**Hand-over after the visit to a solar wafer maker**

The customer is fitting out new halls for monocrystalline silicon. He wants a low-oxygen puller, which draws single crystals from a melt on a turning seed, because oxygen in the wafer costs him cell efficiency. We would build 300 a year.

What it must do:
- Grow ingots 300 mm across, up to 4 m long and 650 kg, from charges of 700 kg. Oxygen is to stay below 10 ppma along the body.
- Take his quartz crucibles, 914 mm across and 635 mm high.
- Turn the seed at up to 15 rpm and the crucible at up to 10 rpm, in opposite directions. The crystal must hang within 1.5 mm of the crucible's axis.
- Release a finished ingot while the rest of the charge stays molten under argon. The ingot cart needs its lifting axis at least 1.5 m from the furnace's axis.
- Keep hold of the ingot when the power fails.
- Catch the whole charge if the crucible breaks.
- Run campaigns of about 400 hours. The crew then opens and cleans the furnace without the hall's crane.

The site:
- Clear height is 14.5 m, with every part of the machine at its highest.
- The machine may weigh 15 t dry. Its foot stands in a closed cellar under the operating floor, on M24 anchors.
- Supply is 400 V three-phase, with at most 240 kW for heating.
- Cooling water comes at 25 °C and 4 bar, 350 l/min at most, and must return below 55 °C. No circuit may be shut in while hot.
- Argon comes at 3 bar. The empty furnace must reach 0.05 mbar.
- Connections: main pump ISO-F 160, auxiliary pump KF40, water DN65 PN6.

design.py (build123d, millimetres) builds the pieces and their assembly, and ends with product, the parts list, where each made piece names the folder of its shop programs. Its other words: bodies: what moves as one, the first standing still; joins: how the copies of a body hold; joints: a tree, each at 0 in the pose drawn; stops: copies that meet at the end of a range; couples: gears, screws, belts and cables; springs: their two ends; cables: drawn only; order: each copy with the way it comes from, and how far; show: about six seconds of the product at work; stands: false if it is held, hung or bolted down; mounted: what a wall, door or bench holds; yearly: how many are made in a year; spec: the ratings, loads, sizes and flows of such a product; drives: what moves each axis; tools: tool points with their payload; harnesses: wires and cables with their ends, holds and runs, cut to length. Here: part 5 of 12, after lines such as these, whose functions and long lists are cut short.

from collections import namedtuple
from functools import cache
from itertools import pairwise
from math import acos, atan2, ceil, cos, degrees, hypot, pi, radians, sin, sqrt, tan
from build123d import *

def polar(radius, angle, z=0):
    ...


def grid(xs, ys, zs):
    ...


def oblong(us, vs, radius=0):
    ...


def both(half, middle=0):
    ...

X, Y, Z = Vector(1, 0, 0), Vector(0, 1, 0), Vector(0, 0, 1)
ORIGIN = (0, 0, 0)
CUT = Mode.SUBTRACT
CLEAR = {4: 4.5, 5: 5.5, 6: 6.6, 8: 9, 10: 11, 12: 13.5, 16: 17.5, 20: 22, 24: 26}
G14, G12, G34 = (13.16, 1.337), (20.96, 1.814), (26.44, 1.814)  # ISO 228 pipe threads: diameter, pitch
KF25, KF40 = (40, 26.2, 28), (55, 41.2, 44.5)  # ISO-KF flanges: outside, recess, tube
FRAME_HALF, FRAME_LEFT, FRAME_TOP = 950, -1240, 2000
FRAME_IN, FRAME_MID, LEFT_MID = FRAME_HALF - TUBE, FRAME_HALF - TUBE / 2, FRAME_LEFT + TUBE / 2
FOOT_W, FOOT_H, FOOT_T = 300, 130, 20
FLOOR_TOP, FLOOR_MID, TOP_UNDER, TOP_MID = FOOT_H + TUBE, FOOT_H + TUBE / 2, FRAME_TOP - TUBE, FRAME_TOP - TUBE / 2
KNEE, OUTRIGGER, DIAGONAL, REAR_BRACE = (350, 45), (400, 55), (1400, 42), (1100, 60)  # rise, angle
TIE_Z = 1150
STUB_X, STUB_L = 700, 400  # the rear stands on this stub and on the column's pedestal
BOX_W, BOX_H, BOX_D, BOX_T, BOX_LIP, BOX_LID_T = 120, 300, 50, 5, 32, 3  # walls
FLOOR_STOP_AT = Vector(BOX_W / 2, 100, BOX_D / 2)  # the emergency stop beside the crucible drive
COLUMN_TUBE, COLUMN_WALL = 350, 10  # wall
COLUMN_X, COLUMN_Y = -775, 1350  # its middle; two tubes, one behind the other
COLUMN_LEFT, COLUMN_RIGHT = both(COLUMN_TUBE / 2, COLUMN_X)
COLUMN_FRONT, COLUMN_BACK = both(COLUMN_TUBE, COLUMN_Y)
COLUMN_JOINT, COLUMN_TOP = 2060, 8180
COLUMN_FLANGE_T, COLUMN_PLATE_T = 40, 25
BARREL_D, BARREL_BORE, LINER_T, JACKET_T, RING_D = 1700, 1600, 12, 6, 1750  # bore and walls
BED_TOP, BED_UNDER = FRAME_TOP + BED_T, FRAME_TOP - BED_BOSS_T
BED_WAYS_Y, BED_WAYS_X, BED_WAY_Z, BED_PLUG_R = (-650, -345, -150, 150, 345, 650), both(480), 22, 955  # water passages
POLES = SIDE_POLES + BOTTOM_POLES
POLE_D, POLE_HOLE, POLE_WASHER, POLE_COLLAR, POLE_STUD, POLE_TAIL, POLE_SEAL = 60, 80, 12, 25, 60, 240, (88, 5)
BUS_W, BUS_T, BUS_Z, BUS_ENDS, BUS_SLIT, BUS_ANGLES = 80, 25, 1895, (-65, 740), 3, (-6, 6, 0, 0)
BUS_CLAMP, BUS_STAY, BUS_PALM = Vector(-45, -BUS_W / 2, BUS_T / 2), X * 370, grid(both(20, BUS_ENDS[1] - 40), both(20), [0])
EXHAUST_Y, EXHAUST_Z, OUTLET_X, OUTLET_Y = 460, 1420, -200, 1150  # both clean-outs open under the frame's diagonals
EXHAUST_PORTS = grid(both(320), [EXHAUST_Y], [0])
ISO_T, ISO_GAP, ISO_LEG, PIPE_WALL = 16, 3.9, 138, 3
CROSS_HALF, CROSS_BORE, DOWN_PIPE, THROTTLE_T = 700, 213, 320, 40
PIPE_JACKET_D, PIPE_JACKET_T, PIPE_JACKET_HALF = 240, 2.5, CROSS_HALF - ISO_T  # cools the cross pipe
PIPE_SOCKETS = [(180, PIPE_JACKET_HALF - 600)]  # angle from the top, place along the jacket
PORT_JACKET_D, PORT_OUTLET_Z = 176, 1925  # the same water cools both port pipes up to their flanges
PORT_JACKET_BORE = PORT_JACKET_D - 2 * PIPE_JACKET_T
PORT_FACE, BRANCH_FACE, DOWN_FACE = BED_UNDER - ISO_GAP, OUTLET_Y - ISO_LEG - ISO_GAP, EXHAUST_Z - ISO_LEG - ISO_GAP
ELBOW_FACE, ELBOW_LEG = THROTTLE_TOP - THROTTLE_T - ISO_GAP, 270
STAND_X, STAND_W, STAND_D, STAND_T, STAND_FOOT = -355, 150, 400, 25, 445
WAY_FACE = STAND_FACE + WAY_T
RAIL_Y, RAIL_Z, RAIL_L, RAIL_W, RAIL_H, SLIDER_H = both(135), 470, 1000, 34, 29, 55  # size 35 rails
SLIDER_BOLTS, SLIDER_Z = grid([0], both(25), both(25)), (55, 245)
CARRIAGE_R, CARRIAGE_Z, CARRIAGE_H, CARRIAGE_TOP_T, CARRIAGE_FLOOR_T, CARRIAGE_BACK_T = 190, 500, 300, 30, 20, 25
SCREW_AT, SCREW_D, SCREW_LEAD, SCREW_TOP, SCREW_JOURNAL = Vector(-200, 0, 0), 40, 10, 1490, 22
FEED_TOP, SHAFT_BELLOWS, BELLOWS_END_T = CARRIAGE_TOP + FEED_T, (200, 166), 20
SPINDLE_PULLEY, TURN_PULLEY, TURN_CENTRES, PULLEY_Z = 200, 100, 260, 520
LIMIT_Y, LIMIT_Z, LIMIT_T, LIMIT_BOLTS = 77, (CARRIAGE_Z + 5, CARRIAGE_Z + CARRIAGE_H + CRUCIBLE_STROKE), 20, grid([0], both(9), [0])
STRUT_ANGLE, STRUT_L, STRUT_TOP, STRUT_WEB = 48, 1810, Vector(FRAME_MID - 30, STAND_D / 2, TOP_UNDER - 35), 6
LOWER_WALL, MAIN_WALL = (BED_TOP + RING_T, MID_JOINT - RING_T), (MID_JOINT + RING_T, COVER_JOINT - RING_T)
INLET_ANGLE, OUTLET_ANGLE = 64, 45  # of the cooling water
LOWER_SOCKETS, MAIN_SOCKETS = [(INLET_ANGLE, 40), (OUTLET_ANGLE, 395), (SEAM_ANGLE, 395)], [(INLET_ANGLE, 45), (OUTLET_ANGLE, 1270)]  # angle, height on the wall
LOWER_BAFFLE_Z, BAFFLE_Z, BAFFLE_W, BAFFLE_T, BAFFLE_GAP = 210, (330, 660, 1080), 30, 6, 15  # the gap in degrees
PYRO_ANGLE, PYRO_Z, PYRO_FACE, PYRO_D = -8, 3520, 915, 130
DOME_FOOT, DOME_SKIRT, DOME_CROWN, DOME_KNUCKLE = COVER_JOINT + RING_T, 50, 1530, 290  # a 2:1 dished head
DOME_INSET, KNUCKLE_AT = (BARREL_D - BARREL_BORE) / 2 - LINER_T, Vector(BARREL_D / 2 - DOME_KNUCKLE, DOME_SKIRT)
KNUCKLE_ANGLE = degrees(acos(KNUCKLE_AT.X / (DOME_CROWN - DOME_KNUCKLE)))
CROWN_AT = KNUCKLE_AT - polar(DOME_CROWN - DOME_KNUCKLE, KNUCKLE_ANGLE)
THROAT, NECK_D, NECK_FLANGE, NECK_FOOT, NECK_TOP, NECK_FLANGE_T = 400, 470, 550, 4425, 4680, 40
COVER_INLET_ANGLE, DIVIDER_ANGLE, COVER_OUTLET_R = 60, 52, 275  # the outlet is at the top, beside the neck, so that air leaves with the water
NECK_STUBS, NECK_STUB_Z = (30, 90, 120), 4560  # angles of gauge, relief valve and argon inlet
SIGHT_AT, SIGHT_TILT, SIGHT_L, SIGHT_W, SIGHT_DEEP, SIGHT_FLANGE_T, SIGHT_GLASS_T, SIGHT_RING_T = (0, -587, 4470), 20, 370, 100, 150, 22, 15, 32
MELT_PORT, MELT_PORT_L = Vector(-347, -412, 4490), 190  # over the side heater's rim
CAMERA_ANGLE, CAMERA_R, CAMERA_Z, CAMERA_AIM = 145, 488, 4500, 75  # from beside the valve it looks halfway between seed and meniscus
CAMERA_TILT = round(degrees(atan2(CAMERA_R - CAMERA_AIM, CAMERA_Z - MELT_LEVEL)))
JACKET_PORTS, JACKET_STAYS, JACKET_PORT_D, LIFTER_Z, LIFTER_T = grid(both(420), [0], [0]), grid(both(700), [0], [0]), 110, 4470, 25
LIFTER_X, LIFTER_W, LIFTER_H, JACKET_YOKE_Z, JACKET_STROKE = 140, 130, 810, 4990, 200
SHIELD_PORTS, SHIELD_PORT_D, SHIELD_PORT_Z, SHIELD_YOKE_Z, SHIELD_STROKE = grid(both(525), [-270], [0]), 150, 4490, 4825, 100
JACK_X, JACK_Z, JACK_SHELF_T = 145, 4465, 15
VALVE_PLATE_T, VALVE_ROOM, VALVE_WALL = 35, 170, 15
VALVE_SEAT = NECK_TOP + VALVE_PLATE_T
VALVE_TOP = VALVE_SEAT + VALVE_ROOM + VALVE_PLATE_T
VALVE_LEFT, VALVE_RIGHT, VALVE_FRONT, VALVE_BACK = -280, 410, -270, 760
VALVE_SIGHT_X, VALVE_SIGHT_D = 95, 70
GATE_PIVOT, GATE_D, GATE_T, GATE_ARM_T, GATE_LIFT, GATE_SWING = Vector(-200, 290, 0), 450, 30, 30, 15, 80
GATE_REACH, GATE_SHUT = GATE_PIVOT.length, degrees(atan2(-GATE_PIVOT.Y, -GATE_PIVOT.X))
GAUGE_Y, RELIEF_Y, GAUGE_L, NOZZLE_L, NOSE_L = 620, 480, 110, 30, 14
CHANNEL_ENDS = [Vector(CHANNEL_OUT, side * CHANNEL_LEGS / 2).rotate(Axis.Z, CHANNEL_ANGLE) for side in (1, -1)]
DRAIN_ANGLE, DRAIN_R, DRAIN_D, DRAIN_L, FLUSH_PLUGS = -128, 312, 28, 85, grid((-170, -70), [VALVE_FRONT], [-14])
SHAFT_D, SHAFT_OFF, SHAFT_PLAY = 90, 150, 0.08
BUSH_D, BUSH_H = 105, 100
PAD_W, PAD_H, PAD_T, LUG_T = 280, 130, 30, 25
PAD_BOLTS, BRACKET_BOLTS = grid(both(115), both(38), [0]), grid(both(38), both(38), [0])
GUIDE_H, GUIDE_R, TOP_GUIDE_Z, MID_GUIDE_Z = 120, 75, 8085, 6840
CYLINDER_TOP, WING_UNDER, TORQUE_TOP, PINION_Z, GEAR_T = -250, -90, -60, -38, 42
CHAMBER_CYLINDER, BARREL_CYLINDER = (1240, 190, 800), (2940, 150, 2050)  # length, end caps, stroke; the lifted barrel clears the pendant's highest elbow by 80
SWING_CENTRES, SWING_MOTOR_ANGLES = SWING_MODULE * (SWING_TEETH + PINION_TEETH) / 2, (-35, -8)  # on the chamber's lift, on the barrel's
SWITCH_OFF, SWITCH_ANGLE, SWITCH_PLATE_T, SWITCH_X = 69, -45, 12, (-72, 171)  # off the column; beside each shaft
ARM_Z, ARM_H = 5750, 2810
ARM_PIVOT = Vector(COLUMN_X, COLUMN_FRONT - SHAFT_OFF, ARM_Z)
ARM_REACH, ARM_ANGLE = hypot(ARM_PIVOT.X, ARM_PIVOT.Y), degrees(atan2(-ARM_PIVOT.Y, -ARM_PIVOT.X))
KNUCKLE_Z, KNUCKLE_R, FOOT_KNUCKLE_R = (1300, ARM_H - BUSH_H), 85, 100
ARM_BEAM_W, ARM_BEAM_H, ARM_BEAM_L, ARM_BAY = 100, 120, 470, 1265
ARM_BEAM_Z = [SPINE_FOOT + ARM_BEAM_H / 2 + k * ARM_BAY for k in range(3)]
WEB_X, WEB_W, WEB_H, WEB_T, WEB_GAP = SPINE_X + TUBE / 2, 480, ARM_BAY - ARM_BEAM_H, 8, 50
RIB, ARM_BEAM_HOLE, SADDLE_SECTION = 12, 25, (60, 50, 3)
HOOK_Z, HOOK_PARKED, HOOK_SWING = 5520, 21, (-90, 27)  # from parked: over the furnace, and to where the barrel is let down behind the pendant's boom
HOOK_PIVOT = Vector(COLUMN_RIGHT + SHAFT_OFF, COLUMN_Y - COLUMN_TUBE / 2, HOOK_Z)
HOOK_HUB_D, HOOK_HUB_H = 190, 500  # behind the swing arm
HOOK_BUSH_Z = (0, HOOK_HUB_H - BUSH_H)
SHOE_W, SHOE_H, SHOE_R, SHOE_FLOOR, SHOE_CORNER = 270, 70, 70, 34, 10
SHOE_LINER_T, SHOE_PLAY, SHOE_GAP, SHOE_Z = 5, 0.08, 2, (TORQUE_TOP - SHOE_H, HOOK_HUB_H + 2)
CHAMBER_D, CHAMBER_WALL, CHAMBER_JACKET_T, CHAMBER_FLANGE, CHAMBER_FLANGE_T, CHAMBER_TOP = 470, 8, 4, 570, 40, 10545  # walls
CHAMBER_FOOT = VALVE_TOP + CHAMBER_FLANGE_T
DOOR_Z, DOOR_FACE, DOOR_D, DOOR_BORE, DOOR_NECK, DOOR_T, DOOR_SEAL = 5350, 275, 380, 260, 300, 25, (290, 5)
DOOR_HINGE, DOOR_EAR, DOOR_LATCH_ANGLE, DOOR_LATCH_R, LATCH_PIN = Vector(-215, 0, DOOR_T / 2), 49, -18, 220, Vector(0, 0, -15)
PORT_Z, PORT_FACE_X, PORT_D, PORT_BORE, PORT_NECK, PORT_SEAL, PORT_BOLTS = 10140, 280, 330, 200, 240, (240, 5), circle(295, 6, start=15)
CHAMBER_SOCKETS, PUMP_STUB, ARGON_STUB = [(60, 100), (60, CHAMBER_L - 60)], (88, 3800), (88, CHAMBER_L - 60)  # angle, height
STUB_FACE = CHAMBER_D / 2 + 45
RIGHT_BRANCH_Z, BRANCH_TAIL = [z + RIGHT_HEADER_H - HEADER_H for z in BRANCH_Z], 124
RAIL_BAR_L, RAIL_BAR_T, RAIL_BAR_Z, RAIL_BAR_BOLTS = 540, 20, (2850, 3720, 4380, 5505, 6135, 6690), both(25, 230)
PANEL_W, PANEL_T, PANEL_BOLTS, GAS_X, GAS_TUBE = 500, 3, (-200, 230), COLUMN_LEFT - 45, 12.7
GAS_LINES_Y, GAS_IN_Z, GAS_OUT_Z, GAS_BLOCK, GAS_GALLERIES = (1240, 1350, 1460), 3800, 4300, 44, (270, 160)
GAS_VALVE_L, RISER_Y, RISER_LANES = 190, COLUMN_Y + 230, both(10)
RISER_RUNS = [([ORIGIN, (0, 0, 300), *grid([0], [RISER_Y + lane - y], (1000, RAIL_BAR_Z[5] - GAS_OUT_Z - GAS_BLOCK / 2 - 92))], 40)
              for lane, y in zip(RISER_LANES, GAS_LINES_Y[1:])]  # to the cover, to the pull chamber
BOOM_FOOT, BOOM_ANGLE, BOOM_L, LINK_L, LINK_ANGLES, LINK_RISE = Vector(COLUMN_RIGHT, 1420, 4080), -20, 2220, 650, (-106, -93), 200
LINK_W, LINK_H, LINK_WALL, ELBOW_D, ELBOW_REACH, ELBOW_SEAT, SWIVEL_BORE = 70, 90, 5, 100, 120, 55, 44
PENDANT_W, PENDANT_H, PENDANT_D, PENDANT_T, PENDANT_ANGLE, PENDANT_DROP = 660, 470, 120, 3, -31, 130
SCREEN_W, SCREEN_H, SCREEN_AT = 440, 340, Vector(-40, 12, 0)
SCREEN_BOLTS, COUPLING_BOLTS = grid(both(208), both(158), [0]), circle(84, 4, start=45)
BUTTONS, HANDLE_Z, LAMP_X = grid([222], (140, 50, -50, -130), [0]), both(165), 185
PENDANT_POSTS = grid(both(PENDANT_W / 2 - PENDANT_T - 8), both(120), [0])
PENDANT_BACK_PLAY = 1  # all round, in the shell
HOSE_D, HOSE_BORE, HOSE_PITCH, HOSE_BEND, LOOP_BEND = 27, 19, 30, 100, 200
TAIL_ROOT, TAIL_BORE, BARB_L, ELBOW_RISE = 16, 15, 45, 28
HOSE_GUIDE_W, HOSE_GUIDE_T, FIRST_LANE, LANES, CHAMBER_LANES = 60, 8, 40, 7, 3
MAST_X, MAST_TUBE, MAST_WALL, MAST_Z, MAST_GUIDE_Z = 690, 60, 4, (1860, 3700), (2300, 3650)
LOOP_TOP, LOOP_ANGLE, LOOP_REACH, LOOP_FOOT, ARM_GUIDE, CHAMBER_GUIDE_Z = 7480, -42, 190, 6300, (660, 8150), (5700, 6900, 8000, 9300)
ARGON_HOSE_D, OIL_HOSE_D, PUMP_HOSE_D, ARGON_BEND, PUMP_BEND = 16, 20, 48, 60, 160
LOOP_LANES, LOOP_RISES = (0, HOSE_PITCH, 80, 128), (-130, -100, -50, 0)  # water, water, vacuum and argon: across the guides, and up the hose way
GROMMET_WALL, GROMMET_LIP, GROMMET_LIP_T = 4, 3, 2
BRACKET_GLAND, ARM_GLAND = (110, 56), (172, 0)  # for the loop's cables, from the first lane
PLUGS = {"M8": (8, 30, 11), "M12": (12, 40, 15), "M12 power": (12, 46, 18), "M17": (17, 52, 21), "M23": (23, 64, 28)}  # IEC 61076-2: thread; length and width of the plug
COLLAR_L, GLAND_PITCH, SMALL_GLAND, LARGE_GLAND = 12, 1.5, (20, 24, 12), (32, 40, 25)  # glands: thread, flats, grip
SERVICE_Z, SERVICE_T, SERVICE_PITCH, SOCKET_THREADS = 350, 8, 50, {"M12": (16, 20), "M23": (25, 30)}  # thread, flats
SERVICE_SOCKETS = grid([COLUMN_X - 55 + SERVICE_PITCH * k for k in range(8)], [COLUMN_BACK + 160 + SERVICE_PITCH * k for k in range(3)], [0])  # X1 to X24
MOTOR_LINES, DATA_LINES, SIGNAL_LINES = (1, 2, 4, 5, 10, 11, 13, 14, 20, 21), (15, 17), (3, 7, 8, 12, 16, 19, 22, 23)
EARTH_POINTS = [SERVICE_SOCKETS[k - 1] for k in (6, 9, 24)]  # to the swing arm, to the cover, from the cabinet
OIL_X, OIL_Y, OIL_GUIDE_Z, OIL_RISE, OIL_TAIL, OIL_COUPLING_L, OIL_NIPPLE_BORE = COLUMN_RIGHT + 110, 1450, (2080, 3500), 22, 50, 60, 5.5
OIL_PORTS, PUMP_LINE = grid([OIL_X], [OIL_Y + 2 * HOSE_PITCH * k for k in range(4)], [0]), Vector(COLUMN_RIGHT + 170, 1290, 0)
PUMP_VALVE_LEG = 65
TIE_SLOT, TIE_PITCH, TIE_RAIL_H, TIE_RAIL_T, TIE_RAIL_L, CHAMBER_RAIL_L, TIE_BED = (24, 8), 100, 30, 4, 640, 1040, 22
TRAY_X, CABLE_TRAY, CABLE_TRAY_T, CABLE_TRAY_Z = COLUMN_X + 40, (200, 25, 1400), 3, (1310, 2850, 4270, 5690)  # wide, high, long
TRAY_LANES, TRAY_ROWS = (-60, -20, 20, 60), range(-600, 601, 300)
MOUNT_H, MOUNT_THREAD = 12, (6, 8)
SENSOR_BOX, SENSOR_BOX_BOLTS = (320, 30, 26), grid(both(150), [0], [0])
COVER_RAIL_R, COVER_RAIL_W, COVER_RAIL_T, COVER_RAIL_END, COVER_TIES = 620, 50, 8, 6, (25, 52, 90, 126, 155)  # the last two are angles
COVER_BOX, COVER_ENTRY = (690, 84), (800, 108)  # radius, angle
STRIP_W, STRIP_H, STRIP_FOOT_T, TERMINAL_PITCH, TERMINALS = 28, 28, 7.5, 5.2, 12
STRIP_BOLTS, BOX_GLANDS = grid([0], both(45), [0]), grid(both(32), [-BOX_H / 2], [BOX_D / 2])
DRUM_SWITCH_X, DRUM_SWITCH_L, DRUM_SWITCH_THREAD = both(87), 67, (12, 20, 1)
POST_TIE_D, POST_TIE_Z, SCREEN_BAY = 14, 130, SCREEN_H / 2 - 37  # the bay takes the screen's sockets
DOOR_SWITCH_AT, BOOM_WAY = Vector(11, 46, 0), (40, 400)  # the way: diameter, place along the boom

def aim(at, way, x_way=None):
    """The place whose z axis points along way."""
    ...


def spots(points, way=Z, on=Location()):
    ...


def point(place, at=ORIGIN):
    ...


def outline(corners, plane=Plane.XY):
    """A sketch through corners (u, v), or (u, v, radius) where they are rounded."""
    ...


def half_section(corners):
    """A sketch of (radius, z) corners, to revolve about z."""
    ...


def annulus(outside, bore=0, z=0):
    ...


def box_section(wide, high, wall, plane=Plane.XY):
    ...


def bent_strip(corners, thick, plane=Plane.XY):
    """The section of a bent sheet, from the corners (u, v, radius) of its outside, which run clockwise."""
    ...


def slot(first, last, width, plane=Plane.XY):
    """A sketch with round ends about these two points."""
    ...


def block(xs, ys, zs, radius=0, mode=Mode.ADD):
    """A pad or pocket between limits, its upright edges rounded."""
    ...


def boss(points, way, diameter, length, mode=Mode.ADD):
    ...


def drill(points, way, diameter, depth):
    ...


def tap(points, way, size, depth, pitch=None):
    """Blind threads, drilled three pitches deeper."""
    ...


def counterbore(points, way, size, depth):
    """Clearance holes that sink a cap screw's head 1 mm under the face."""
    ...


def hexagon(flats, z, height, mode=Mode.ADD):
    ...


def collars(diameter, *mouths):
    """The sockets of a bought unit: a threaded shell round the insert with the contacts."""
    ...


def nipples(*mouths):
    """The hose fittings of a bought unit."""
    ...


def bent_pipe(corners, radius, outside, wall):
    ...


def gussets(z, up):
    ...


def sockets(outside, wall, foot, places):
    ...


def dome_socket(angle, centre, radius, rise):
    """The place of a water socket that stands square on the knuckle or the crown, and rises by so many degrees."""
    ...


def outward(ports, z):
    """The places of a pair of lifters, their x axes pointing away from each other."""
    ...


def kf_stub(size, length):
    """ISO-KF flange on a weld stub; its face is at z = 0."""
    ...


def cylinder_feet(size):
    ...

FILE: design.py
def valve_body():
    with BuildPart() as piece:
        revolve(half_section([(TAIL_BORE / 2, -12), (G34[0] / 2, -12), (G34[0] / 2, 0), (17, 0), (17, 20), (22, 26), (22, 62), (17, 68), (17, BRANCH_TAIL), *barbs(BRANCH_TAIL)]), Axis.Z)
    return piece.part


def make_branch_valve():
    with BuildPart() as piece:
        add(valve_body())
        boss([(0, 20, 44)], Y, 14, 16)
        block(both(9), (34, 40), (34, 125))
    return piece.part


def make_safety_valve():
    """It blows off toward +x, which points to the floor."""
    with BuildPart() as piece:
        revolve(half_section([(9, -12), (G34[0] / 2, -12), (G34[0] / 2, 0), (18, 0), (18, 50), (15, 54), (15, 95, 3), (0, 95), (0, 12), (9, 12)]), Axis.Z)
        boss([Z * 30], X, 32, 40)
        drill([(40, 0, 30)], -X, 24, 30)
    return piece.part


def make_return_valve():
    """A check valve: no circuit can be shut in, and each is open to the right header's safety valve."""
    with BuildPart() as piece:
        add(valve_body())
        boss([point(RETURN_SOCKET, -Z * COLLAR_L)], -X, 24, 20)  # flow and temperature switch
        collars(12, RETURN_SOCKET)
    return piece.part


def make_water_sensor():
    with BuildPart() as piece:
        revolve(half_section([(0, -10), (G14[0] / 2, -10), (G14[0] / 2, 0), (12, 0), (12, 12), (7, 12), (7, 45), (16, 45), (16, 100), (8, 100), (8, 118), (0, 118)]), Axis.Z)
    return piece.part


@cache
def make_mounting_bar():
    with BuildPart() as piece:
        block(both(RAIL_BAR_L / 2), both(20), (0, RAIL_BAR_T))
        drill(grid(RAIL_BAR_BOLTS, [0], [0]), Z, 8, RAIL_BAR_T)
        drill(grid(PANEL_BOLTS, [0], [0]), Z, 6, RAIL_BAR_T)
    return piece.part


def make_gas_panel():
    high = RAIL_BAR_Z[2] - RAIL_BAR_Z[1]
    with BuildPart() as piece:
        block(both(PANEL_W / 2, 25), (-high - 30, 30), (0, PANEL_T), 10)
        drill(grid(PANEL_BOLTS, (0, -high), [0]), Z, CLEAR[6], PANEL_T)
        drill([(y - COLUMN_Y, RAIL_BAR_Z[1] - z, 0) for _, y, z in GAS_BLOCK_BOLTS], Z, CLEAR[6], PANEL_T)
    return piece.part


def manifold(gallery, below, above):
    """These lines enter its underside and leave its top; a plugged cross bore joins those that it reaches."""
    with BuildPart() as piece:
        Box(GAS_BLOCK, 300, GAS_BLOCK)
        drill([-Y * 150], Y, 10, gallery)
        tap([-Y * 150], Y, G12[0], 14, G12[1])
        for lines, way in ((above, Z), (below, -Z)):
            places = [Y * (y - COLUMN_Y) for y in lines]
            drill(places, way, 10, GAS_BLOCK)
            drill([p + way * (GAS_BLOCK / 2 - 8) for p in places], way, GAS_TUBE, 8)
        tap(grid([GAS_BLOCK / 2], both(55), [0]), -X, 6, 10)
    return piece.part


def make_gas_manifold():
    return manifold(GAS_GALLERIES[0], GAS_LINES_Y[1:2], GAS_LINES_Y)


def make_outlet_manifold():
    """Two lines feed the cover and the third the pull chamber, so the melt keeps its argon while the chamber is filled."""
    return manifold(GAS_GALLERIES[1], GAS_LINES_Y, GAS_LINES_Y[1:])


def make_gas_part(length, body, high, knob, *mouths):
    """A valve, regulator or flow controller between two weld stubs; its top points to -x."""
    with BuildPart() as piece:
        extrude(annulus(GAS_TUBE), length)
        block(both(20), both(22), both(body / 2, length / 2))
        if knob:
            boss([Z * length / 2], -X, 30, high - 45)
            boss([(45 - high, 0, length / 2)], -X, knob, 45)
            nipples(*mouths)
        else:
            block((-high, 0), both(22), both(body / 2 - 12, length / 2), 4)
            collars(12, *mouths)
        drill([ORIGIN], Z, 10, length)
    return piece.part


def make_argon_riser():
    return bent_pipe(*RISER_RUNS[0], GAS_TUBE, 1.2)


def make_chamber_riser():
    return bent_pipe(*RISER_RUNS[1], GAS_TUBE, 1.2)


def make_pipe_clamp():
    with BuildPart() as piece:
        block(both(36), both(15), (0, 40), 4)
        for x in RISER_LANES:
            drill([(x, -15, COLUMN_LEFT - RAIL_BAR_T - GAS_X)], Y, GAS_TUBE, 30)
            block(both(GAS_TUBE / 2, x), both(15), (0, COLUMN_LEFT - RAIL_BAR_T - GAS_X), mode=CUT)
        counterbore(grid(both(25), [0], [40]), -Z, 8, 40)
    return piece.part


def make_argon_outlet():
    with BuildPart() as piece:
        block((-210, 45), both(115), (0, 40), 8)
        block((-210, -45), both(115), (0, 70), 8)
        drill(grid(RISER_LANES, [115], [COLUMN_LEFT - RAIL_BAR_T - GAS_X]), -Y, GAS_TUBE, 15)
        drill([(-170, 115, 38)], -Y, G12[0], 15)
        counterbore(grid(both(25), [0], [40]), -Z, 8, 40)
        nipples(*OUTLET_SOCKETS[:2])
        collars(12, OUTLET_SOCKETS[2])
    return piece.part


def make_argon_filter():
    with BuildPart() as piece:
        revolve(half_section([(0, -12), (G12[0] / 2, -12), (G12[0] / 2, 0), (15, 0), (15, 30), (30, 36), (30, 210, 8), (0, 210)]), Axis.Z)
    return piece.part


def make_air_unit():
    with BuildPart() as piece:
        block((-110, 40), both(30), (0, 40), 6)
        block((-110, -40), both(35), (0, 75), 6)
        boss([(-75, -100, 40)], Y, 48, 225)
        boss([(-75, 0, 75)], Z, 50, 20)
        counterbore(grid(both(25), [0], [40]), -Z, 8, 40)
        block((-35, 40), (-75, -30), (0, 40), 4)  # three pilot valves
        collars(12, AIR_SOCKETS[0])
        nipples(*AIR_SOCKETS[1:], *PILOT_PORTS)
    return piece.part


def make_boom_foot():
    with BuildPart() as piece:
        block(both(PAD_W / 2), both(PAD_H / 2), (0, LUG_T), 8)
        drill(PAD_BOLTS, Z, CLEAR[16], LUG_T)
    return piece.part

def make_pendant_boom():
    start, lean = (PAD_T + LUG_T) / cos(radians(BOOM_ANGLE)), LINK_W * tan(radians(BOOM_ANGLE))
    with BuildPart() as piece:
        extrude(box_section(LINK_W, LINK_H, LINK_WALL, Plane.YZ), BOOM_L - ELBOW_SEAT)
        extrude(outline([(0, -LINK_W), (start - lean, -LINK_W), (start + lean, LINK_W), (0, LINK_W)]), LINK_H, both=True, mode=CUT)
        drill([X * BOOM_WAY[1]], -Z, BOOM_WAY[0], LINK_H)
    return piece.part


def make_pendant_link():
    with BuildPart() as piece:
        extrude(box_section(LINK_W, LINK_H, LINK_WALL, Plane.YZ), LINK_L - 2 * ELBOW_SEAT)
    return piece.part


def make_arm_elbow(up):
    """Half of a swivel joint, with its tube socket toward +x. The lower half has the pivot."""
    with BuildPart() as piece:
        boss([-Z * up * (LINK_H / 2 + 10)], Z * up, ELBOW_D, LINK_H / 2 + 10 + LINK_RISE / 2)
        extrude(outline(oblong(both(LINK_W / 2 + 8), both(LINK_H / 2 + 10), 14), Plane.YZ), ELBOW_REACH)
        extrude(outline(oblong(both(LINK_W / 2), both(LINK_H / 2), 10), Plane.YZ.offset(ELBOW_SEAT)), ELBOW_REACH, mode=CUT)
        drill([X * 90], -Z, 8, LINK_H)
        if up > 0:
            boss([Z * LINK_RISE / 2], Z, 60, 40)
        else:
            drill([-Z * LINK_RISE / 2], Z, 60.1, 40)
        drill([-Z * up * LINK_H / 2], Z * up, ELBOW_D - 16, LINK_H)
        drill([ORIGIN], Z * up, SWIVEL_BORE, LINK_RISE)
        block((0, ELBOW_SEAT), both(LINK_W / 2 - LINK_WALL), both(LINK_H / 2 - LINK_WALL), mode=CUT)
    return piece.part


def make_pendant_coupling():
    high = PENDANT_DROP - LINK_RISE / 2
    with BuildPart() as piece:
        revolve(half_section([(22, 0), (56, 0), (56, high), (30, high), (30, high + 40), (22, high + 40)]), Axis.Z)
        tap(COUPLING_BOLTS, Z, 6, 16)
    return piece.part


def make_pendant_shell():
    """The pendant's pieces have z toward the operator and y upward."""
    with BuildPart() as piece:
        for inset, mode in ((0, Mode.ADD), (PENDANT_T, CUT)):
            block(both(PENDANT_W / 2 - inset), both(PENDANT_H / 2 - inset), both(PENDANT_D / 2), 40 - inset, mode)
        top = Y * PENDANT_H / 2
        drill([top], -Y, SWIVEL_BORE, PENDANT_T)
        drill([top + X * LAMP_X], -Y, 22.5, PENDANT_T)
        drill([top + (p.X, 0, p.Y) for p in COUPLING_BOLTS], -Y, CLEAR[6], PENDANT_T)
        drill(grid([-PENDANT_W / 2], HANDLE_Z, [0]), X, CLEAR[6], PENDANT_W)
    return piece.part


def pendant_panel(play=0):
    inset = PENDANT_T + play
    return outline(oblong(both(PENDANT_W / 2 - inset), both(PENDANT_H / 2 - inset), 40 - inset))


def make_pendant_front():
    with BuildPart() as piece:
        extrude(pendant_panel(), -PENDANT_T)
        block(both(SCREEN_W / 2 - 22, SCREEN_AT.X), both(SCREEN_H / 2 - 22, SCREEN_AT.Y), (-PENDANT_T, 0), 3, CUT)
        drill([SCREEN_AT + p for p in SCREEN_BOLTS], -Z, CLEAR[6], PENDANT_T)
        drill(BUTTONS, -Z, 22.5, PENDANT_T)
    return piece.part


def make_pendant_back():
    with BuildPart() as piece:
        extrude(pendant_panel(PENDANT_BACK_PLAY), PENDANT_T)
        drill(PENDANT_POSTS, Z, CLEAR[6], PENDANT_T)
    return piece.part


def make_pendant_post():
    with BuildPart() as piece:
        block(both(8), both(8), (0, 20))
        Hole(3)
    return piece.part


def make_touch_screen():
    with BuildPart() as piece:
        block(both(SCREEN_W / 2), both(SCREEN_H / 2), (0, 12), 8)
        block(both(SCREEN_W / 2 - 23), both(SCREEN_H / 2 - 23), (-55, 0), 3)
        block(both(188), both(145), (11, 12), mode=CUT)
        block((-180, -70), (SCREEN_BAY, SCREEN_H / 2), (-55, -22), mode=CUT)
        drill(SCREEN_BOLTS, Z, 6, 11)
        collars(12, *SCREEN_SOCKETS)
    return piece.part


def make_panel_device(diameter, high, behind):
    """A button or lamp for a 22.5 hole."""
    with BuildPart() as piece:
        revolve(half_section([(0, -behind), (11, -behind), (11, 0), (diameter / 2, 0), (diameter / 2, high, 4), (0, high)]), Axis.Z)
    return piece.part


def make_pendant_handle():
    with BuildPart() as piece:
        boss(grid([0], HANDLE_Z, [0]), Z, 24, 45)
        boss([(0, HANDLE_Z[0] - 22, 45)], Y, 28, HANDLE_Z[1] - HANDLE_Z[0] + 44)
        tap(grid([0], HANDLE_Z, [0]), Z, 6, 16)
    return piece.part


# ---- Cooling hoses ----
def barbs(z):
    """The corners of a push-on tail, from its root to the mouth of its bore."""
    r = HOSE_BORE / 2
    return [(r, z), *[(r + proud, z + BARB_L * k / 3) for k in (1, 2) for proud in (0, 1.5)], (r, z + BARB_L), (TAIL_BORE / 2, z + BARB_L)]


def make_hose_tail(thread, flats, length):
    with BuildPart() as piece:
        hexagon(flats, 0, TAIL_ROOT)
        extrude(annulus(thread[0]), -length)
        revolve(half_section([(TAIL_BORE / 2, TAIL_ROOT), *barbs(TAIL_ROOT)]), Axis.Z)
        Hole(TAIL_BORE / 2)
    return piece.part


def make_hose_elbow(socket=0):
    """Its tail points to +x. It has a G3/4 stud, or a socket of that thread."""
    with BuildPart() as piece:
        block(both(TAIL_ROOT), both(TAIL_ROOT), (0, ELBOW_RISE + TAIL_ROOT), 4)
        extrude(annulus(socket + 10, socket) if socket else annulus(G34[0]), -18 if socket else -12)
        revolve(ELBOW_TAIL * half_section([(TAIL_BORE / 2, TAIL_ROOT), *barbs(TAIL_ROOT)]), Axis(ELBOW_TAIL))
        drill([Z * (ELBOW_RISE + 9)], -Z, 18, 60)
        drill([Z * ELBOW_RISE], X, TAIL_BORE, TAIL_ROOT)
    return piece.part


def make_hose_mast():
    with BuildPart() as piece:
        extrude(box_section(MAST_TUBE, MAST_TUBE, MAST_WALL), MAST_Z[1] - MAST_Z[0])
    return piece.part


def lane(first, k):
    return first + k * HOSE_PITCH


def lanes_slot(lanes, grow=0):
    """A sketch round so many water hoses."""
    return slot((FIRST_LANE, 0), (lane(FIRST_LANE, lanes - 1), 0), HOSE_D + 1 + 2 * grow)


def loop_slot(grow):
    """A sketch round the four hoses of the pull chamber's loop."""
    return slot(((PUMP_HOSE_D - HOSE_D) / 2, 0), (LOOP_LANES[-1] - (PUMP_HOSE_D - ARGON_HOSE_D) / 2, 0), PUMP_HOSE_D + 2 * grow)


def grommet_body(waist, lip):
    """It fills a guide's slot, with a lip on each face."""
    extrude(waist, HOSE_GUIDE_T / 2, both=True)
    for z in (HOSE_GUIDE_T / 2, -HOSE_GUIDE_T / 2 - GROMMET_LIP_T):
        extrude(Pos(0, 0, z) * lip, GROMMET_LIP_T)


def make_hose_grommet(lanes):
    with BuildPart() as piece:
        grommet_body(lanes_slot(lanes, GROMMET_WALL), lanes_slot(lanes, GROMMET_WALL + GROMMET_LIP))
        extrude(lanes_slot(lanes), HOSE_GUIDE_T, both=True, mode=CUT)
    return piece.part


def make_loop_grommet():
    """It grips the hoses, which hang in it."""
    with BuildPart() as piece:
        grommet_body(loop_slot(GROMMET_WALL), loop_slot(GROMMET_WALL + GROMMET_LIP))
        for x, diameter in zip(LOOP_LANES, (HOSE_D, HOSE_D, PUMP_HOSE_D, ARGON_HOSE_D)):
            with Locations((x, 0)):
                Hole(diameter / 2)
    return piece.part


def hose_guide(lanes, seat=0):
    """A plate with a slot for the grommet of so many hoses. Its foot is at x = 0, and may be a saddle to the diameter of its seat."""
    last, half = lane(FIRST_LANE, lanes - 1), HOSE_GUIDE_W / 2
    with BuildPart() as piece:
        block((0, last + half), both(half), both(HOSE_GUIDE_T / 2))
        if seat:
            extrude(outline([(-16, -80), (-4, -80), (20, -half), (20, half), (-4, 80), (-16, 80)]), HOSE_GUIDE_T / 2, both=True)
            with Locations((-seat / 2, 0)):
                Hole(seat / 2)
        extrude(lanes_slot(lanes, GROMMET_WALL), HOSE_GUIDE_T, both=True, mode=CUT)
    return piece.part


def make_hose_guide():
    return hose_guide(LANES)


def loop_ways(lanes, gland):
    """The openings for the loop's grommet, which lies along the x axis of this place, and for its cables' gland."""
    extrude(lanes * loop_slot(GROMMET_WALL), HOSE_GUIDE_T, both=True, mode=CUT)
    drill([point(lanes, (*gland, -HOSE_GUIDE_T / 2))], Z, LARGE_GLAND[0], HOSE_GUIDE_T)


def make_arm_guide():
    with BuildPart() as piece:
        extrude(outline([(0, -60), (FIRST_LANE + ARM_GLAND[0] + 35, -35, 20), (FIRST_LANE + ARM_GLAND[0] + 35, 35, 20), (0, 90)]), HOSE_GUIDE_T / 2, both=True)
        loop_ways(Pos(FIRST_LANE, 0, 0), ARM_GLAND)
        drill([ARM_EARTH], -Z, 6, HOSE_GUIDE_T)
    return piece.part


def make_chamber_guide():
    return hose_guide(CHAMBER_LANES, CHAMBER_D)


def make_loop_bracket():
    """The fixed leg of the pull chamber's loop hangs in it. Its origin is on the column's front, under the hose way."""
    with BuildPart() as piece:
        extrude(outline([(-190, 0), (-190, -20), (-30, -60), (235, -265, 25), (310, -175, 25), (250, -95, 25), (55, 0)]), HOSE_GUIDE_T / 2, both=True)
        loop_ways(Rot(0, 0, LOOP_ANGLE) * Pos(LOOP_REACH, 0, 0), BRACKET_GLAND)
    return piece.part


# ---- Wiring, oil and vacuum lines ----
def mouth(at, way, x_way=None):
    """The mouth of a socket that stands on a face at this point. An angled plug's cable leaves along its x axis."""
    return aim(way * COLLAR_L + at, way, x_way)


def on_edge(at, along, out):
    """The place of a tie rail that stands out from a face."""
    return aim(at, along.cross(out), along)


def clamp_halves(ports):
    return [port * Pos(0, 0, ISO_GAP / 2) * Rot(0, 0, turn) for port in ports for turn in (0, 180)]


def mount_holes(*places):
    for place in places:
        tap([point(place)], -Plane(place).z_dir, *MOUNT_THREAD)


def tie_slots(places, deep):
    """Slots for cable ties, each along the x axis of its place."""
    with BuildSketch() as sketch:
        with Locations(*places):
            SlotOverall(*TIE_SLOT)
    extrude(sketch.sketch, deep, both=True, mode=CUT)


def make_service_panel():
    """A shelf round the pedestal's rear corner. The lines from cabinet, hydraulic unit and auxiliary pump plug in from below."""
    left, right, front, back = SERVICE_SOCKETS[0].X - 40, PUMP_LINE.X + 50, PUMP_LINE.Y - 50, EARTH_POINTS[0].Y + 25
    with BuildPart() as piece:
        extrude(outline([(left, COLUMN_BACK), (COLUMN_RIGHT, COLUMN_BACK, 2 * COLUMN_WALL), (COLUMN_RIGHT, front), (right, front, 30),
                         (right, COLUMN_BACK, 30), (EARTH_POINTS[2].X + 30, back, 30), (left, back, 30)]), -SERVICE_T)
        for lines, size in ((MOTOR_LINES + SIGNAL_LINES, "M23"), (DATA_LINES, "M12")):
            drill([SERVICE_SOCKETS[k - 1] for k in lines], -Z, SOCKET_THREADS[size][0], SERVICE_T)
        drill(EARTH_POINTS, -Z, 6, SERVICE_T)
        drill(OIL_PORTS, -Z, G12[0], SERVICE_T)
        drill([PUMP_LINE], -Z, KF40[2], SERVICE_T)
    return piece.part


def make_panel_socket(size):
    """A feed-through with a socket on each side of the panel."""
    thread, flats = SOCKET_THREADS[size]
    with BuildPart() as piece:
        hexagon(flats, 0, 6)
        extrude(annulus(thread), -SERVICE_T - 4)
        collars(PLUGS[size][0], PANEL_MOUTH, mouth(-Z * (SERVICE_T + 4), -Z))
    return piece.part


def make_cable_tray():
    """It stands on its two flanges; the bundles are tied on its back."""
    wide, high, long = CABLE_TRAY
    bend = 2.5 * CABLE_TRAY_T
    with BuildPart() as piece:
        extrude(bent_strip([(-wide / 2, -high), (-wide / 2, 0, bend), (wide / 2, 0, bend), (wide / 2, -high)], CABLE_TRAY_T, Plane.YZ), long / 2, both=True)
        tie_slots(grid(TRAY_ROWS, sorted({y + side for y in TRAY_LANES for side in both(20)}), [0]), CABLE_TRAY_T)
    return piece.part


def tie_rail(length):
    """A strip that is stitch-welded on edge. It has two threads for a sensor box."""
    last = length // 2 // TIE_PITCH * TIE_PITCH
    with BuildPart() as piece:
        extrude(outline([(-length / 2, 0), (length / 2, 0), (length / 2, TIE_RAIL_H, 8), (-length / 2, TIE_RAIL_H, 8)]), TIE_RAIL_T / 2, both=True)
        tie_slots(grid(range(-last, last + 1, TIE_PITCH), [10], [0]), TIE_RAIL_T)
        drill([point(RAIL_SEAT, p) for p in SENSOR_BOX_BOLTS], -Z, 4, TIE_RAIL_T)
    return piece.part


def make_tie_rail():
    return tie_rail(TIE_RAIL_L)


def make_chamber_rail():
    return tie_rail(CHAMBER_RAIL_L)


def make_cover_rail():
    """It spans the cover's rear half between the lifter bases."""
    with BuildPart() as piece:
        revolve(Rot(0, 0, COVER_RAIL_END) * half_section(oblong(both(COVER_RAIL_W / 2, COVER_RAIL_R), (-COVER_RAIL_T, 0))), Axis.Z, 180 - 2 * COVER_RAIL_END)
        for (reach, angle), half in ((COVER_BOX, SENSOR_BOX[0] / 2 + 5), (COVER_ENTRY, 40)):
            extrude(Rot(0, 0, angle) * outline(oblong((COVER_RAIL_R - 20, reach + 25), both(half), 10)), -COVER_RAIL_T)
        tie_slots([seat * Pos(0, y, 0) for seat in COVER_SEATS for y in both(13)], COVER_RAIL_T)
        drill([point(COVER_BOX_SEAT, p) for p in SENSOR_BOX_BOLTS], -Z, 4, COVER_RAIL_T)
        drill([COVER_EARTH], -Z, 6, COVER_RAIL_T)
    return piece.part


def make_tie_mount():
    with BuildPart() as piece:
        block(both(11), both(7), (0, MOUNT_H), 3)
        block(both(5), both(7), (4, MOUNT_H - 3), mode=CUT)
        extrude(annulus(MOUNT_THREAD[0]), -6)
    return piece.part


def make_cable_gland(thread, flats, grip):
    with BuildPart() as piece:
        revolve(half_section([(0, -8), (thread / 2, -8), (thread / 2, 26, 3), (0, 26)]), Axis.Z)
        for z, high in ((0, 5), (9, 12)):
            hexagon(flats, z, high)
        Hole(grip / 2)
    return piece.part


def make_sensor_box():
    """Eight M12 ports with two signals each, wired to one M23 socket."""
    with BuildPart() as piece:
        block(both(SENSOR_BOX[0] / 2), both(SENSOR_BOX[1] / 2), (0, SENSOR_BOX[2]), 4)
        collars(12, *BOX_PORTS)
        collars(23, BOX_TRUNK)
        drill(SENSOR_BOX_BOLTS, Z, CLEAR[4], SENSOR_BOX[2])
    return piece.part


def make_terminal_strip():
    half = TERMINALS * TERMINAL_PITCH / 2
    with BuildPart() as piece:
        block(both(7.5), both(STRIP_BOLTS[1].Y + 8), (0, STRIP_FOOT_T))
        block(both(STRIP_W / 2), both(half + 3), (STRIP_FOOT_T, STRIP_H))
        for way in (X, -X):
            drill([terminal(k) + way * STRIP_W / 2 for k in range(1, TERMINALS + 1)], -way, 3, 8)
        drill([terminal(k) + (x, 0, 6) for k in range(1, TERMINALS + 1) for x in both(8)], Z, 3, STRIP_H)
        drill(STRIP_BOLTS, Z, CLEAR[6], STRIP_FOOT_T)
    return piece.part


def terminal(k):
    return Vector(0, (k - (TERMINALS + 1) / 2) * TERMINAL_PITCH, STRIP_H - 10)


def make_drum_switch():
    """It reaches through the drum case and, from above the rope, senses the drum's stainless rim at one end of its traverse."""
    with BuildPart() as piece:
        hexagon(17, 0, 6)
        extrude(annulus(DRUM_SWITCH_THREAD[0]), 2 - DRUM_SWITCH_THREAD[1])
        extrude(annulus(10), -DRUM_SWITCH_L)
        collars(8, PANEL_MOUTH)
    return piece.part


def make_pump_valve():
    """An angle valve: its KF40 face is at z = 0, its hose nozzle points to -y and its solenoid to +y."""
    middle = -Z * PUMP_VALVE_LEG
    with BuildPart() as piece:
        add(kf_stub(KF40, PUMP_VALVE_LEG))
        block(both(32), (-32, 45), both(32, middle.Z), 6)
        boss([middle], Y, 60, 130)
        boss([middle], -Y, 40, PUMP_VALVE_LEG + BARB_L)
        drill([ORIGIN], -Z, 34, PUMP_VALVE_LEG)
        drill([middle + Y * 22], -Y, 36, 2 * PUMP_VALVE_LEG + BARB_L)
        collars(12, PUMP_SOCKET)
    return piece.part


def make_oil_elbow():
    """Its crimped sleeve points to +x."""
    with BuildPart() as piece:
        extrude(annulus(G12[0]), -12)
        block(both(13), both(13), (0, OIL_RISE + 13), 4)
        boss([Z * OIL_RISE], X, OIL_HOSE_D + 4, OIL_TAIL)
        drill([Z * (OIL_RISE + 6)], -Z, 12, OIL_TAIL)
        drill([Z * OIL_RISE], X, OIL_NIPPLE_BORE, OIL_TAIL)
    return piece.part


def make_oil_coupling():
    """The nipple under the panel is ISO 16028, size 10."""
    sleeve = OIL_HOSE_D / 2 + 2
    with BuildPart() as piece:
        revolve(half_section([(0, -45), (9.85, -45), (9.85, -30), (8, -28), (9.85, -24), (9.85, -12), (G12[0] / 2, -12), (G12[0] / 2, 0), (sleeve, 0),
                              (sleeve, OIL_COUPLING_L), (0, OIL_COUPLING_L)]), Axis.Z)
        hexagon(30, 0, 20)
        Hole(OIL_NIPPLE_BORE / 2)
    return piece.part


# ---- Frame and column: places ----
TIE_INSET = (TIE_Z - TOP_UNDER + REAR_BRACE[0]) / tan(radians(REAR_BRACE[1]))
FEET = [Pos(x, -FRAME_MID, 0) for x in (FRAME_LEFT + FOOT_W / 2, FRAME_HALF - FOOT_W / 2)] + [Pos(STUB_X, FRAME_HALF + STUB_L - FOOT_W / 2, 0) * Rot(0, 0, 90)]
BOXES = [aim((-FRAME_IN, -FRAME_MID, 1290), X), aim((FRAME_IN, FRAME_MID, 490), -X)]
BOX_BOLTS = grid([0], both(BOX_H / 2 - BOX_LIP + 9), [BOX_D])
FLOOR_STOP = BOXES[0] * aim(FLOOR_STOP_AT, X)
LEGS = [(-FRAME_MID, -FRAME_MID), (FRAME_MID, -FRAME_MID), (LEFT_MID, FRAME_MID), (FRAME_MID, FRAME_MID)]
BEAMS = [(FRAME_LEFT, -FRAME_MID, FLOOR_MID), (FRAME_LEFT, FRAME_MID, FLOOR_MID), (FRAME_LEFT, FRAME_MID, TOP_MID), (-FRAME_HALF, -FRAME_MID, TOP_MID)]
RAILS = [(LEFT_MID, FLOOR_MID), (FRAME_MID, FLOOR_MID), (-FRAME_MID, TOP_MID), (FRAME_MID, TOP_MID)]
JACKS = [(0, -FRAME_MID), (LEFT_MID, 0), (FRAME_MID, 0)]
COLUMN = Pos(COLUMN_X, COLUMN_Y, 0)
COLUMN_TUBES = [COLUMN * Pos(0, y, COLUMN_JOINT + COLUMN_FLANGE_T) * Rot(0, 0, 180 * (y > 0)) for y in both(COLUMN_TUBE / 2)]
GUSSETS = gussets(COLUMN_PLATE_T, 1) + gussets(COLUMN_JOINT - COLUMN_FLANGE_T, -1) + gussets(COLUMN_JOINT + COLUMN_FLANGE_T, 1) + [
    place for place in gussets(COLUMN_TOP - COLUMN_PLATE_T, -1) if place.position.X < COLUMN_X or place.position.Y > COLUMN_Y]  # the hook's way runs up to the cap

# ---- Base plate, electrodes and exhaust: places ----
BED = Pos(0, 0, FRAME_TOP)
BED_WAYS = [(Vector(x := round(sqrt(BED_PLUG_R**2 - y**2)), y, BED_WAY_Z), -X, x + BED_WAYS_X[1] + 15) for y in BED_WAYS_Y] + [
    (Vector(x, y := round(sqrt(BED_PLUG_R**2 - x**2)), BED_WAY_Z), -Y, y + BED_WAYS_Y[-1] + 15) for x in BED_WAYS_X]
POLE_FACES = [Location(), Pos(0, 0, POLE_WASHER)]
POLE_SEATS = [Pos(p + Z * (BED_TOP + POLE_WASHER)) for p in POLES]
BUS_BARS = [Pos(p + Z * BUS_Z) * Rot(0, 0, angle) for p, angle in zip(POLES, BUS_ANGLES)]
BED_STAYS = [point(bar, BUS_STAY + Z * (BED_UNDER - BUS_Z - FRAME_TOP)) for bar in BUS_BARS]
VALVE_PORTS = [aim(way * ISO_LEG, way) for way in (-Y, -Z)]
EXHAUST_FACES = [*[Pos(p + Z * PORT_FACE) for p in EXHAUST_PORTS], aim((OUTLET_X, BRANCH_FACE, EXHAUST_Z), Y),
                 Pos(OUTLET_X, OUTLET_Y, DOWN_FACE), aim((OUTLET_X, OUTLET_Y, DOWN_FACE - DOWN_PIPE), -Z)]
ELBOW = Pos(OUTLET_X, OUTLET_Y, ELBOW_FACE)
CLEANOUTS = [aim((side * CROSS_HALF, EXHAUST_Y, EXHAUST_Z), X * side) for side in (-1, 1)]
PIPE_JACKET = aim((-PIPE_JACKET_HALF, EXHAUST_Y, EXHAUST_Z), X, Z)
JACKET_LINK_HALF = EXHAUST_PORTS[1].X - PORT_JACKET_BORE / 2 + 2.5
PIPE_MOUTHS = [PIPE_JACKET * place for place in sockets(PIPE_JACKET_D, PIPE_JACKET_T, 0, PIPE_SOCKETS)] + [
    port * place for port in outward(EXHAUST_PORTS[::-1], PORT_OUTLET_Z) for place in sockets(PORT_JACKET_D, PIPE_JACKET_T, 0, [(0, 0)])]  # inlet, outlet, vent

# ---- Crucible drive: places ----
RAIL_SECTION = [(x, side * y) for side in (-1, 1) for x, y in [(0, RAIL_W / 2), (10, RAIL_W / 2), (14, 12), (18, 12), (22, RAIL_W / 2), (RAIL_H, RAIL_W / 2)][::-side]]
STRUT = aim(STRUT_TOP, -Y) * Rot(0, 0, STRUT_ANGLE)
SCREW = Pos(SCREW_AT + Z * STAND_FOOT)
STEADY = Pos(SCREW_AT + Z * SCREW_TOP)
TURN_DRIVE = Pos(0, -TURN_CENTRES, CARRIAGE_Z - CARRIAGE_FLOOR_T)
SLIDERS = [Pos(WAY_FACE, y, CARRIAGE_Z + z) for y in RAIL_Y for z in SLIDER_Z]
BLOCK_SCREWS = [place for slider in SLIDERS for place in spots(SLIDER_BOLTS, X, slider * Pos(SLIDER_H + CARRIAGE_BACK_T, 0, 0))]
SHAFT_BELLOWS_ENDS = [Pos(0, 0, FEED_TOP), aim((0, 0, BED_UNDER), -Z)]
LIMITS, UNION = [Pos(WAY_FACE, LIMIT_Y, z) for z in LIMIT_Z], Pos(0, 0, CARRIAGE_Z - CARRIAGE_FLOOR_T)

# ---- Barrels and hot zone: places ----
BARREL_SOCKETS = sockets(BARREL_D, JACKET_T, LOWER_WALL[0], LOWER_SOCKETS) + sockets(BARREL_D, JACKET_T, MAIN_WALL[0], MAIN_SOCKETS)
BARREL_WINDOW = aim(polar(PYRO_FACE, PYRO_ANGLE, PYRO_Z), polar(1, PYRO_ANGLE))
BAFFLES = [Pos(0, 0, z) * Rot(0, 0, INLET_ANGLE + BAFFLE_GAP / 2 + turn)
           for z, turn in zip([MAIN_WALL[0] + z for z in BAFFLE_Z] + [LOWER_WALL[0] + LOWER_BAFFLE_Z], (180, 0, 180, 180))]

# ---- Cover, cooling jacket and heat shield: places ----
SIGHT = Pos(SIGHT_AT) * Rot(SIGHT_TILT, 0, 0)
SIGHT_WAY = Plane(SIGHT).z_dir
CAMERA_PORT = Rot(0, 0, CAMERA_ANGLE) * Pos(CAMERA_R, 0, CAMERA_Z) * Rot(0, CAMERA_TILT, 0)
CAMERA_WAY = Plane(CAMERA_PORT).z_dir
NECK_PORTS = [aim(polar(STUB_FACE, angle, NECK_STUB_Z), polar(1, angle)) for angle in NECK_STUBS]
DOME_SOCKETS = [dome_socket(COVER_INLET_ANGLE, KNUCKLE_AT, DOME_KNUCKLE, KNUCKLE_ANGLE / 2), dome_socket(OUTLET_ANGLE, CROWN_AT, DOME_CROWN, degrees(acos(COVER_OUTLET_R / DOME_CROWN)))]
LIFTERS, JACKET_YOKES = outward(JACKET_PORTS, LIFTER_Z + LIFTER_T), outward(JACKET_PORTS, JACKET_YOKE_Z)
SHIELD_SEATS, SHIELD_JACKS, SHIELD_YOKES = (outward(SHIELD_PORTS, z) for z in (SHIELD_PORT_Z, JACK_Z, SHIELD_YOKE_Z))
YOKES = JACKET_YOKES + SHIELD_YOKES

# ---- Isolation valve: places ----
HATCH = aim(((VALVE_LEFT + VALVE_RIGHT) / 2, VALVE_BACK, VALVE_SEAT + VALVE_ROOM / 2), Y)
VALVE_WINDOW = aim((VALVE_SIGHT_X, VALVE_FRONT - 22, VALVE_SEAT + VALVE_ROOM / 2), -Y)
GAUGE_PORT, RELIEF_PORT = (aim((VALVE_RIGHT - VALVE_WALL + STUB_FACE - THROAT / 2, y, VALVE_SEAT + VALVE_ROOM / 2), X) for y in (GAUGE_Y, RELIEF_Y))
VALVE_SOCKETS = spots([p + Z * NECK_TOP for p in CHANNEL_ENDS], -Z) + spots([p + Z * VALVE_TOP for p in CHANNEL_ENDS])
DRAIN = aim(polar(DRAIN_R, DRAIN_ANGLE, NECK_TOP), -Z)
GATE = Pos(GATE_PIVOT + Z * (VALVE_SEAT + GATE_LIFT + GATE_T)) * Rot(0, 0, GATE_SHUT + GATE_SWING)
GATE_DRIVE = Pos(GATE_PIVOT + Z * VALVE_TOP) * Rot(0, 0, GATE_SHUT)

# ---- Lifts and arms: places ----
CHAMBER_LIFT, BARREL_LIFT = Pos(ARM_PIVOT), Pos(HOOK_PIVOT) * Rot(0, 0, 90)
LIFTS = [CHAMBER_LIFT, BARREL_LIFT]
ARM, HOOK = CHAMBER_LIFT * Rot(0, 0, ARM_ANGLE), Pos(HOOK_PIVOT) * Rot(0, 0, HOOK_PARKED)
ARM_WAY, ARM_SIDE = polar(1, ARM_ANGLE), polar(1, ARM_ANGLE + 90)
SWING_MOTORS = [Rot(0, 0, angle) * Pos(SWING_CENTRES, 0, 0) for angle in SWING_MOTOR_ANGLES]
SWING_DRIVES = [lift * motor for lift, motor in zip(LIFTS, SWING_MOTORS)]
SWING_GEARS = [drive * Pos(-SWING_CENTRES, 0, -GEAR_T) for drive in SWING_DRIVES]
GUIDES = [CHAMBER_LIFT * Pos(0, 0, z - ARM_Z) for z in (TOP_GUIDE_Z, MID_GUIDE_Z)]
HOOK_HUB, SHOES = HOOK * Rot(0, 0, -90), [BARREL_LIFT * Pos(0, 0, z) for z in SHOE_Z]
LIFT_PADS = [place * aim((0, SHAFT_OFF, 0), -Y) for place in (
    *GUIDES[:2], *[CHAMBER_LIFT * Pos(0, 0, z) for z in cylinder_feet(CHAMBER_CYLINDER)],
    *[BARREL_LIFT * Pos(0, 0, z) for z in cylinder_feet(BARREL_CYLINDER)])]
BRACKETS = [pad * Pos(0, 0, PAD_T) for pad in LIFT_PADS[2:]]
BUSHES = [place * Pos(0, 0, -BUSH_H / 2) for place in GUIDES] + [ARM * Pos(0, 0, z) for z in (0, *KNUCKLE_Z)] + [HOOK_HUB * Pos(0, 0, z) for z in HOOK_BUSH_Z]
NIPPLES = [bush * aim((-r, 0, BUSH_H / 2), -X) for bush, r in zip(BUSHES, 2 * [GUIDE_R] + [FOOT_KNUCKLE_R] + 2 * [KNUCKLE_R] + 2 * [HOOK_HUB_D / 2])]

SWITCH_BRACKETS = [lift * Pos(x, SHAFT_OFF - SWITCH_OFF, z) for lift, x, low, high in zip(
    LIFTS, SWITCH_X, (KNUCKLE_Z[0], SHOE_Z[0]), (BUSH_H + CHAMBER_CYLINDER[2], SHOE_Z[1] + SHOE_H - SHOE_Z[0] + BARREL_CYLINDER[2])) for z in (low + LIMIT_T, low + high - LIMIT_T)]
HANGING_SWITCHES = [aim(ORIGIN, polar(1, SWITCH_ANGLE - 90), -Z), aim((-12, 20, 0), Y, -Z)]
LIFT_SWITCHES = [bracket * HANGING_SWITCHES[k // 2] for k, bracket in enumerate(SWITCH_BRACKETS)]
BAYS = [ARM * aim((WEB_X, 0, z + ARM_BAY / 2), -Y) for z in ARM_BEAM_Z[:2]]
RIB_SIDES = both(WEB_GAP / 2 + WEB_T + RIB / 2)

# ---- Pull chamber: places ----
DOOR, UPPER_PORT = aim((0, -DOOR_FACE, DOOR_Z), -Y), aim((-PORT_FACE_X, 0, PORT_Z), -X)
DOOR_LATCH = DOOR * Rot(0, 0, DOOR_LATCH_ANGLE) * Pos(DOOR_LATCH_R, 0, 0)
PUMP_PORT, ARGON_PORT = (aim(polar(STUB_FACE, angle, CHAMBER_FOOT + z), polar(1, angle)) for angle, z in (PUMP_STUB, ARGON_STUB))
KF_PORTS = [GAUGE_PORT, *NECK_PORTS, ARGON_PORT, RELIEF_PORT]
KF_UNITS = [port * aim(Z * ISO_GAP, -Z) for port in KF_PORTS]
SMALL_WINDOWS, LARGE_WINDOWS = [Pos(MELT_PORT), VALVE_WINDOW, DOOR * Pos(0, 0, DOOR_T), CAMERA_PORT], [BARREL_WINDOW, UPPER_PORT * Pos(0, 0, DOOR_T)]
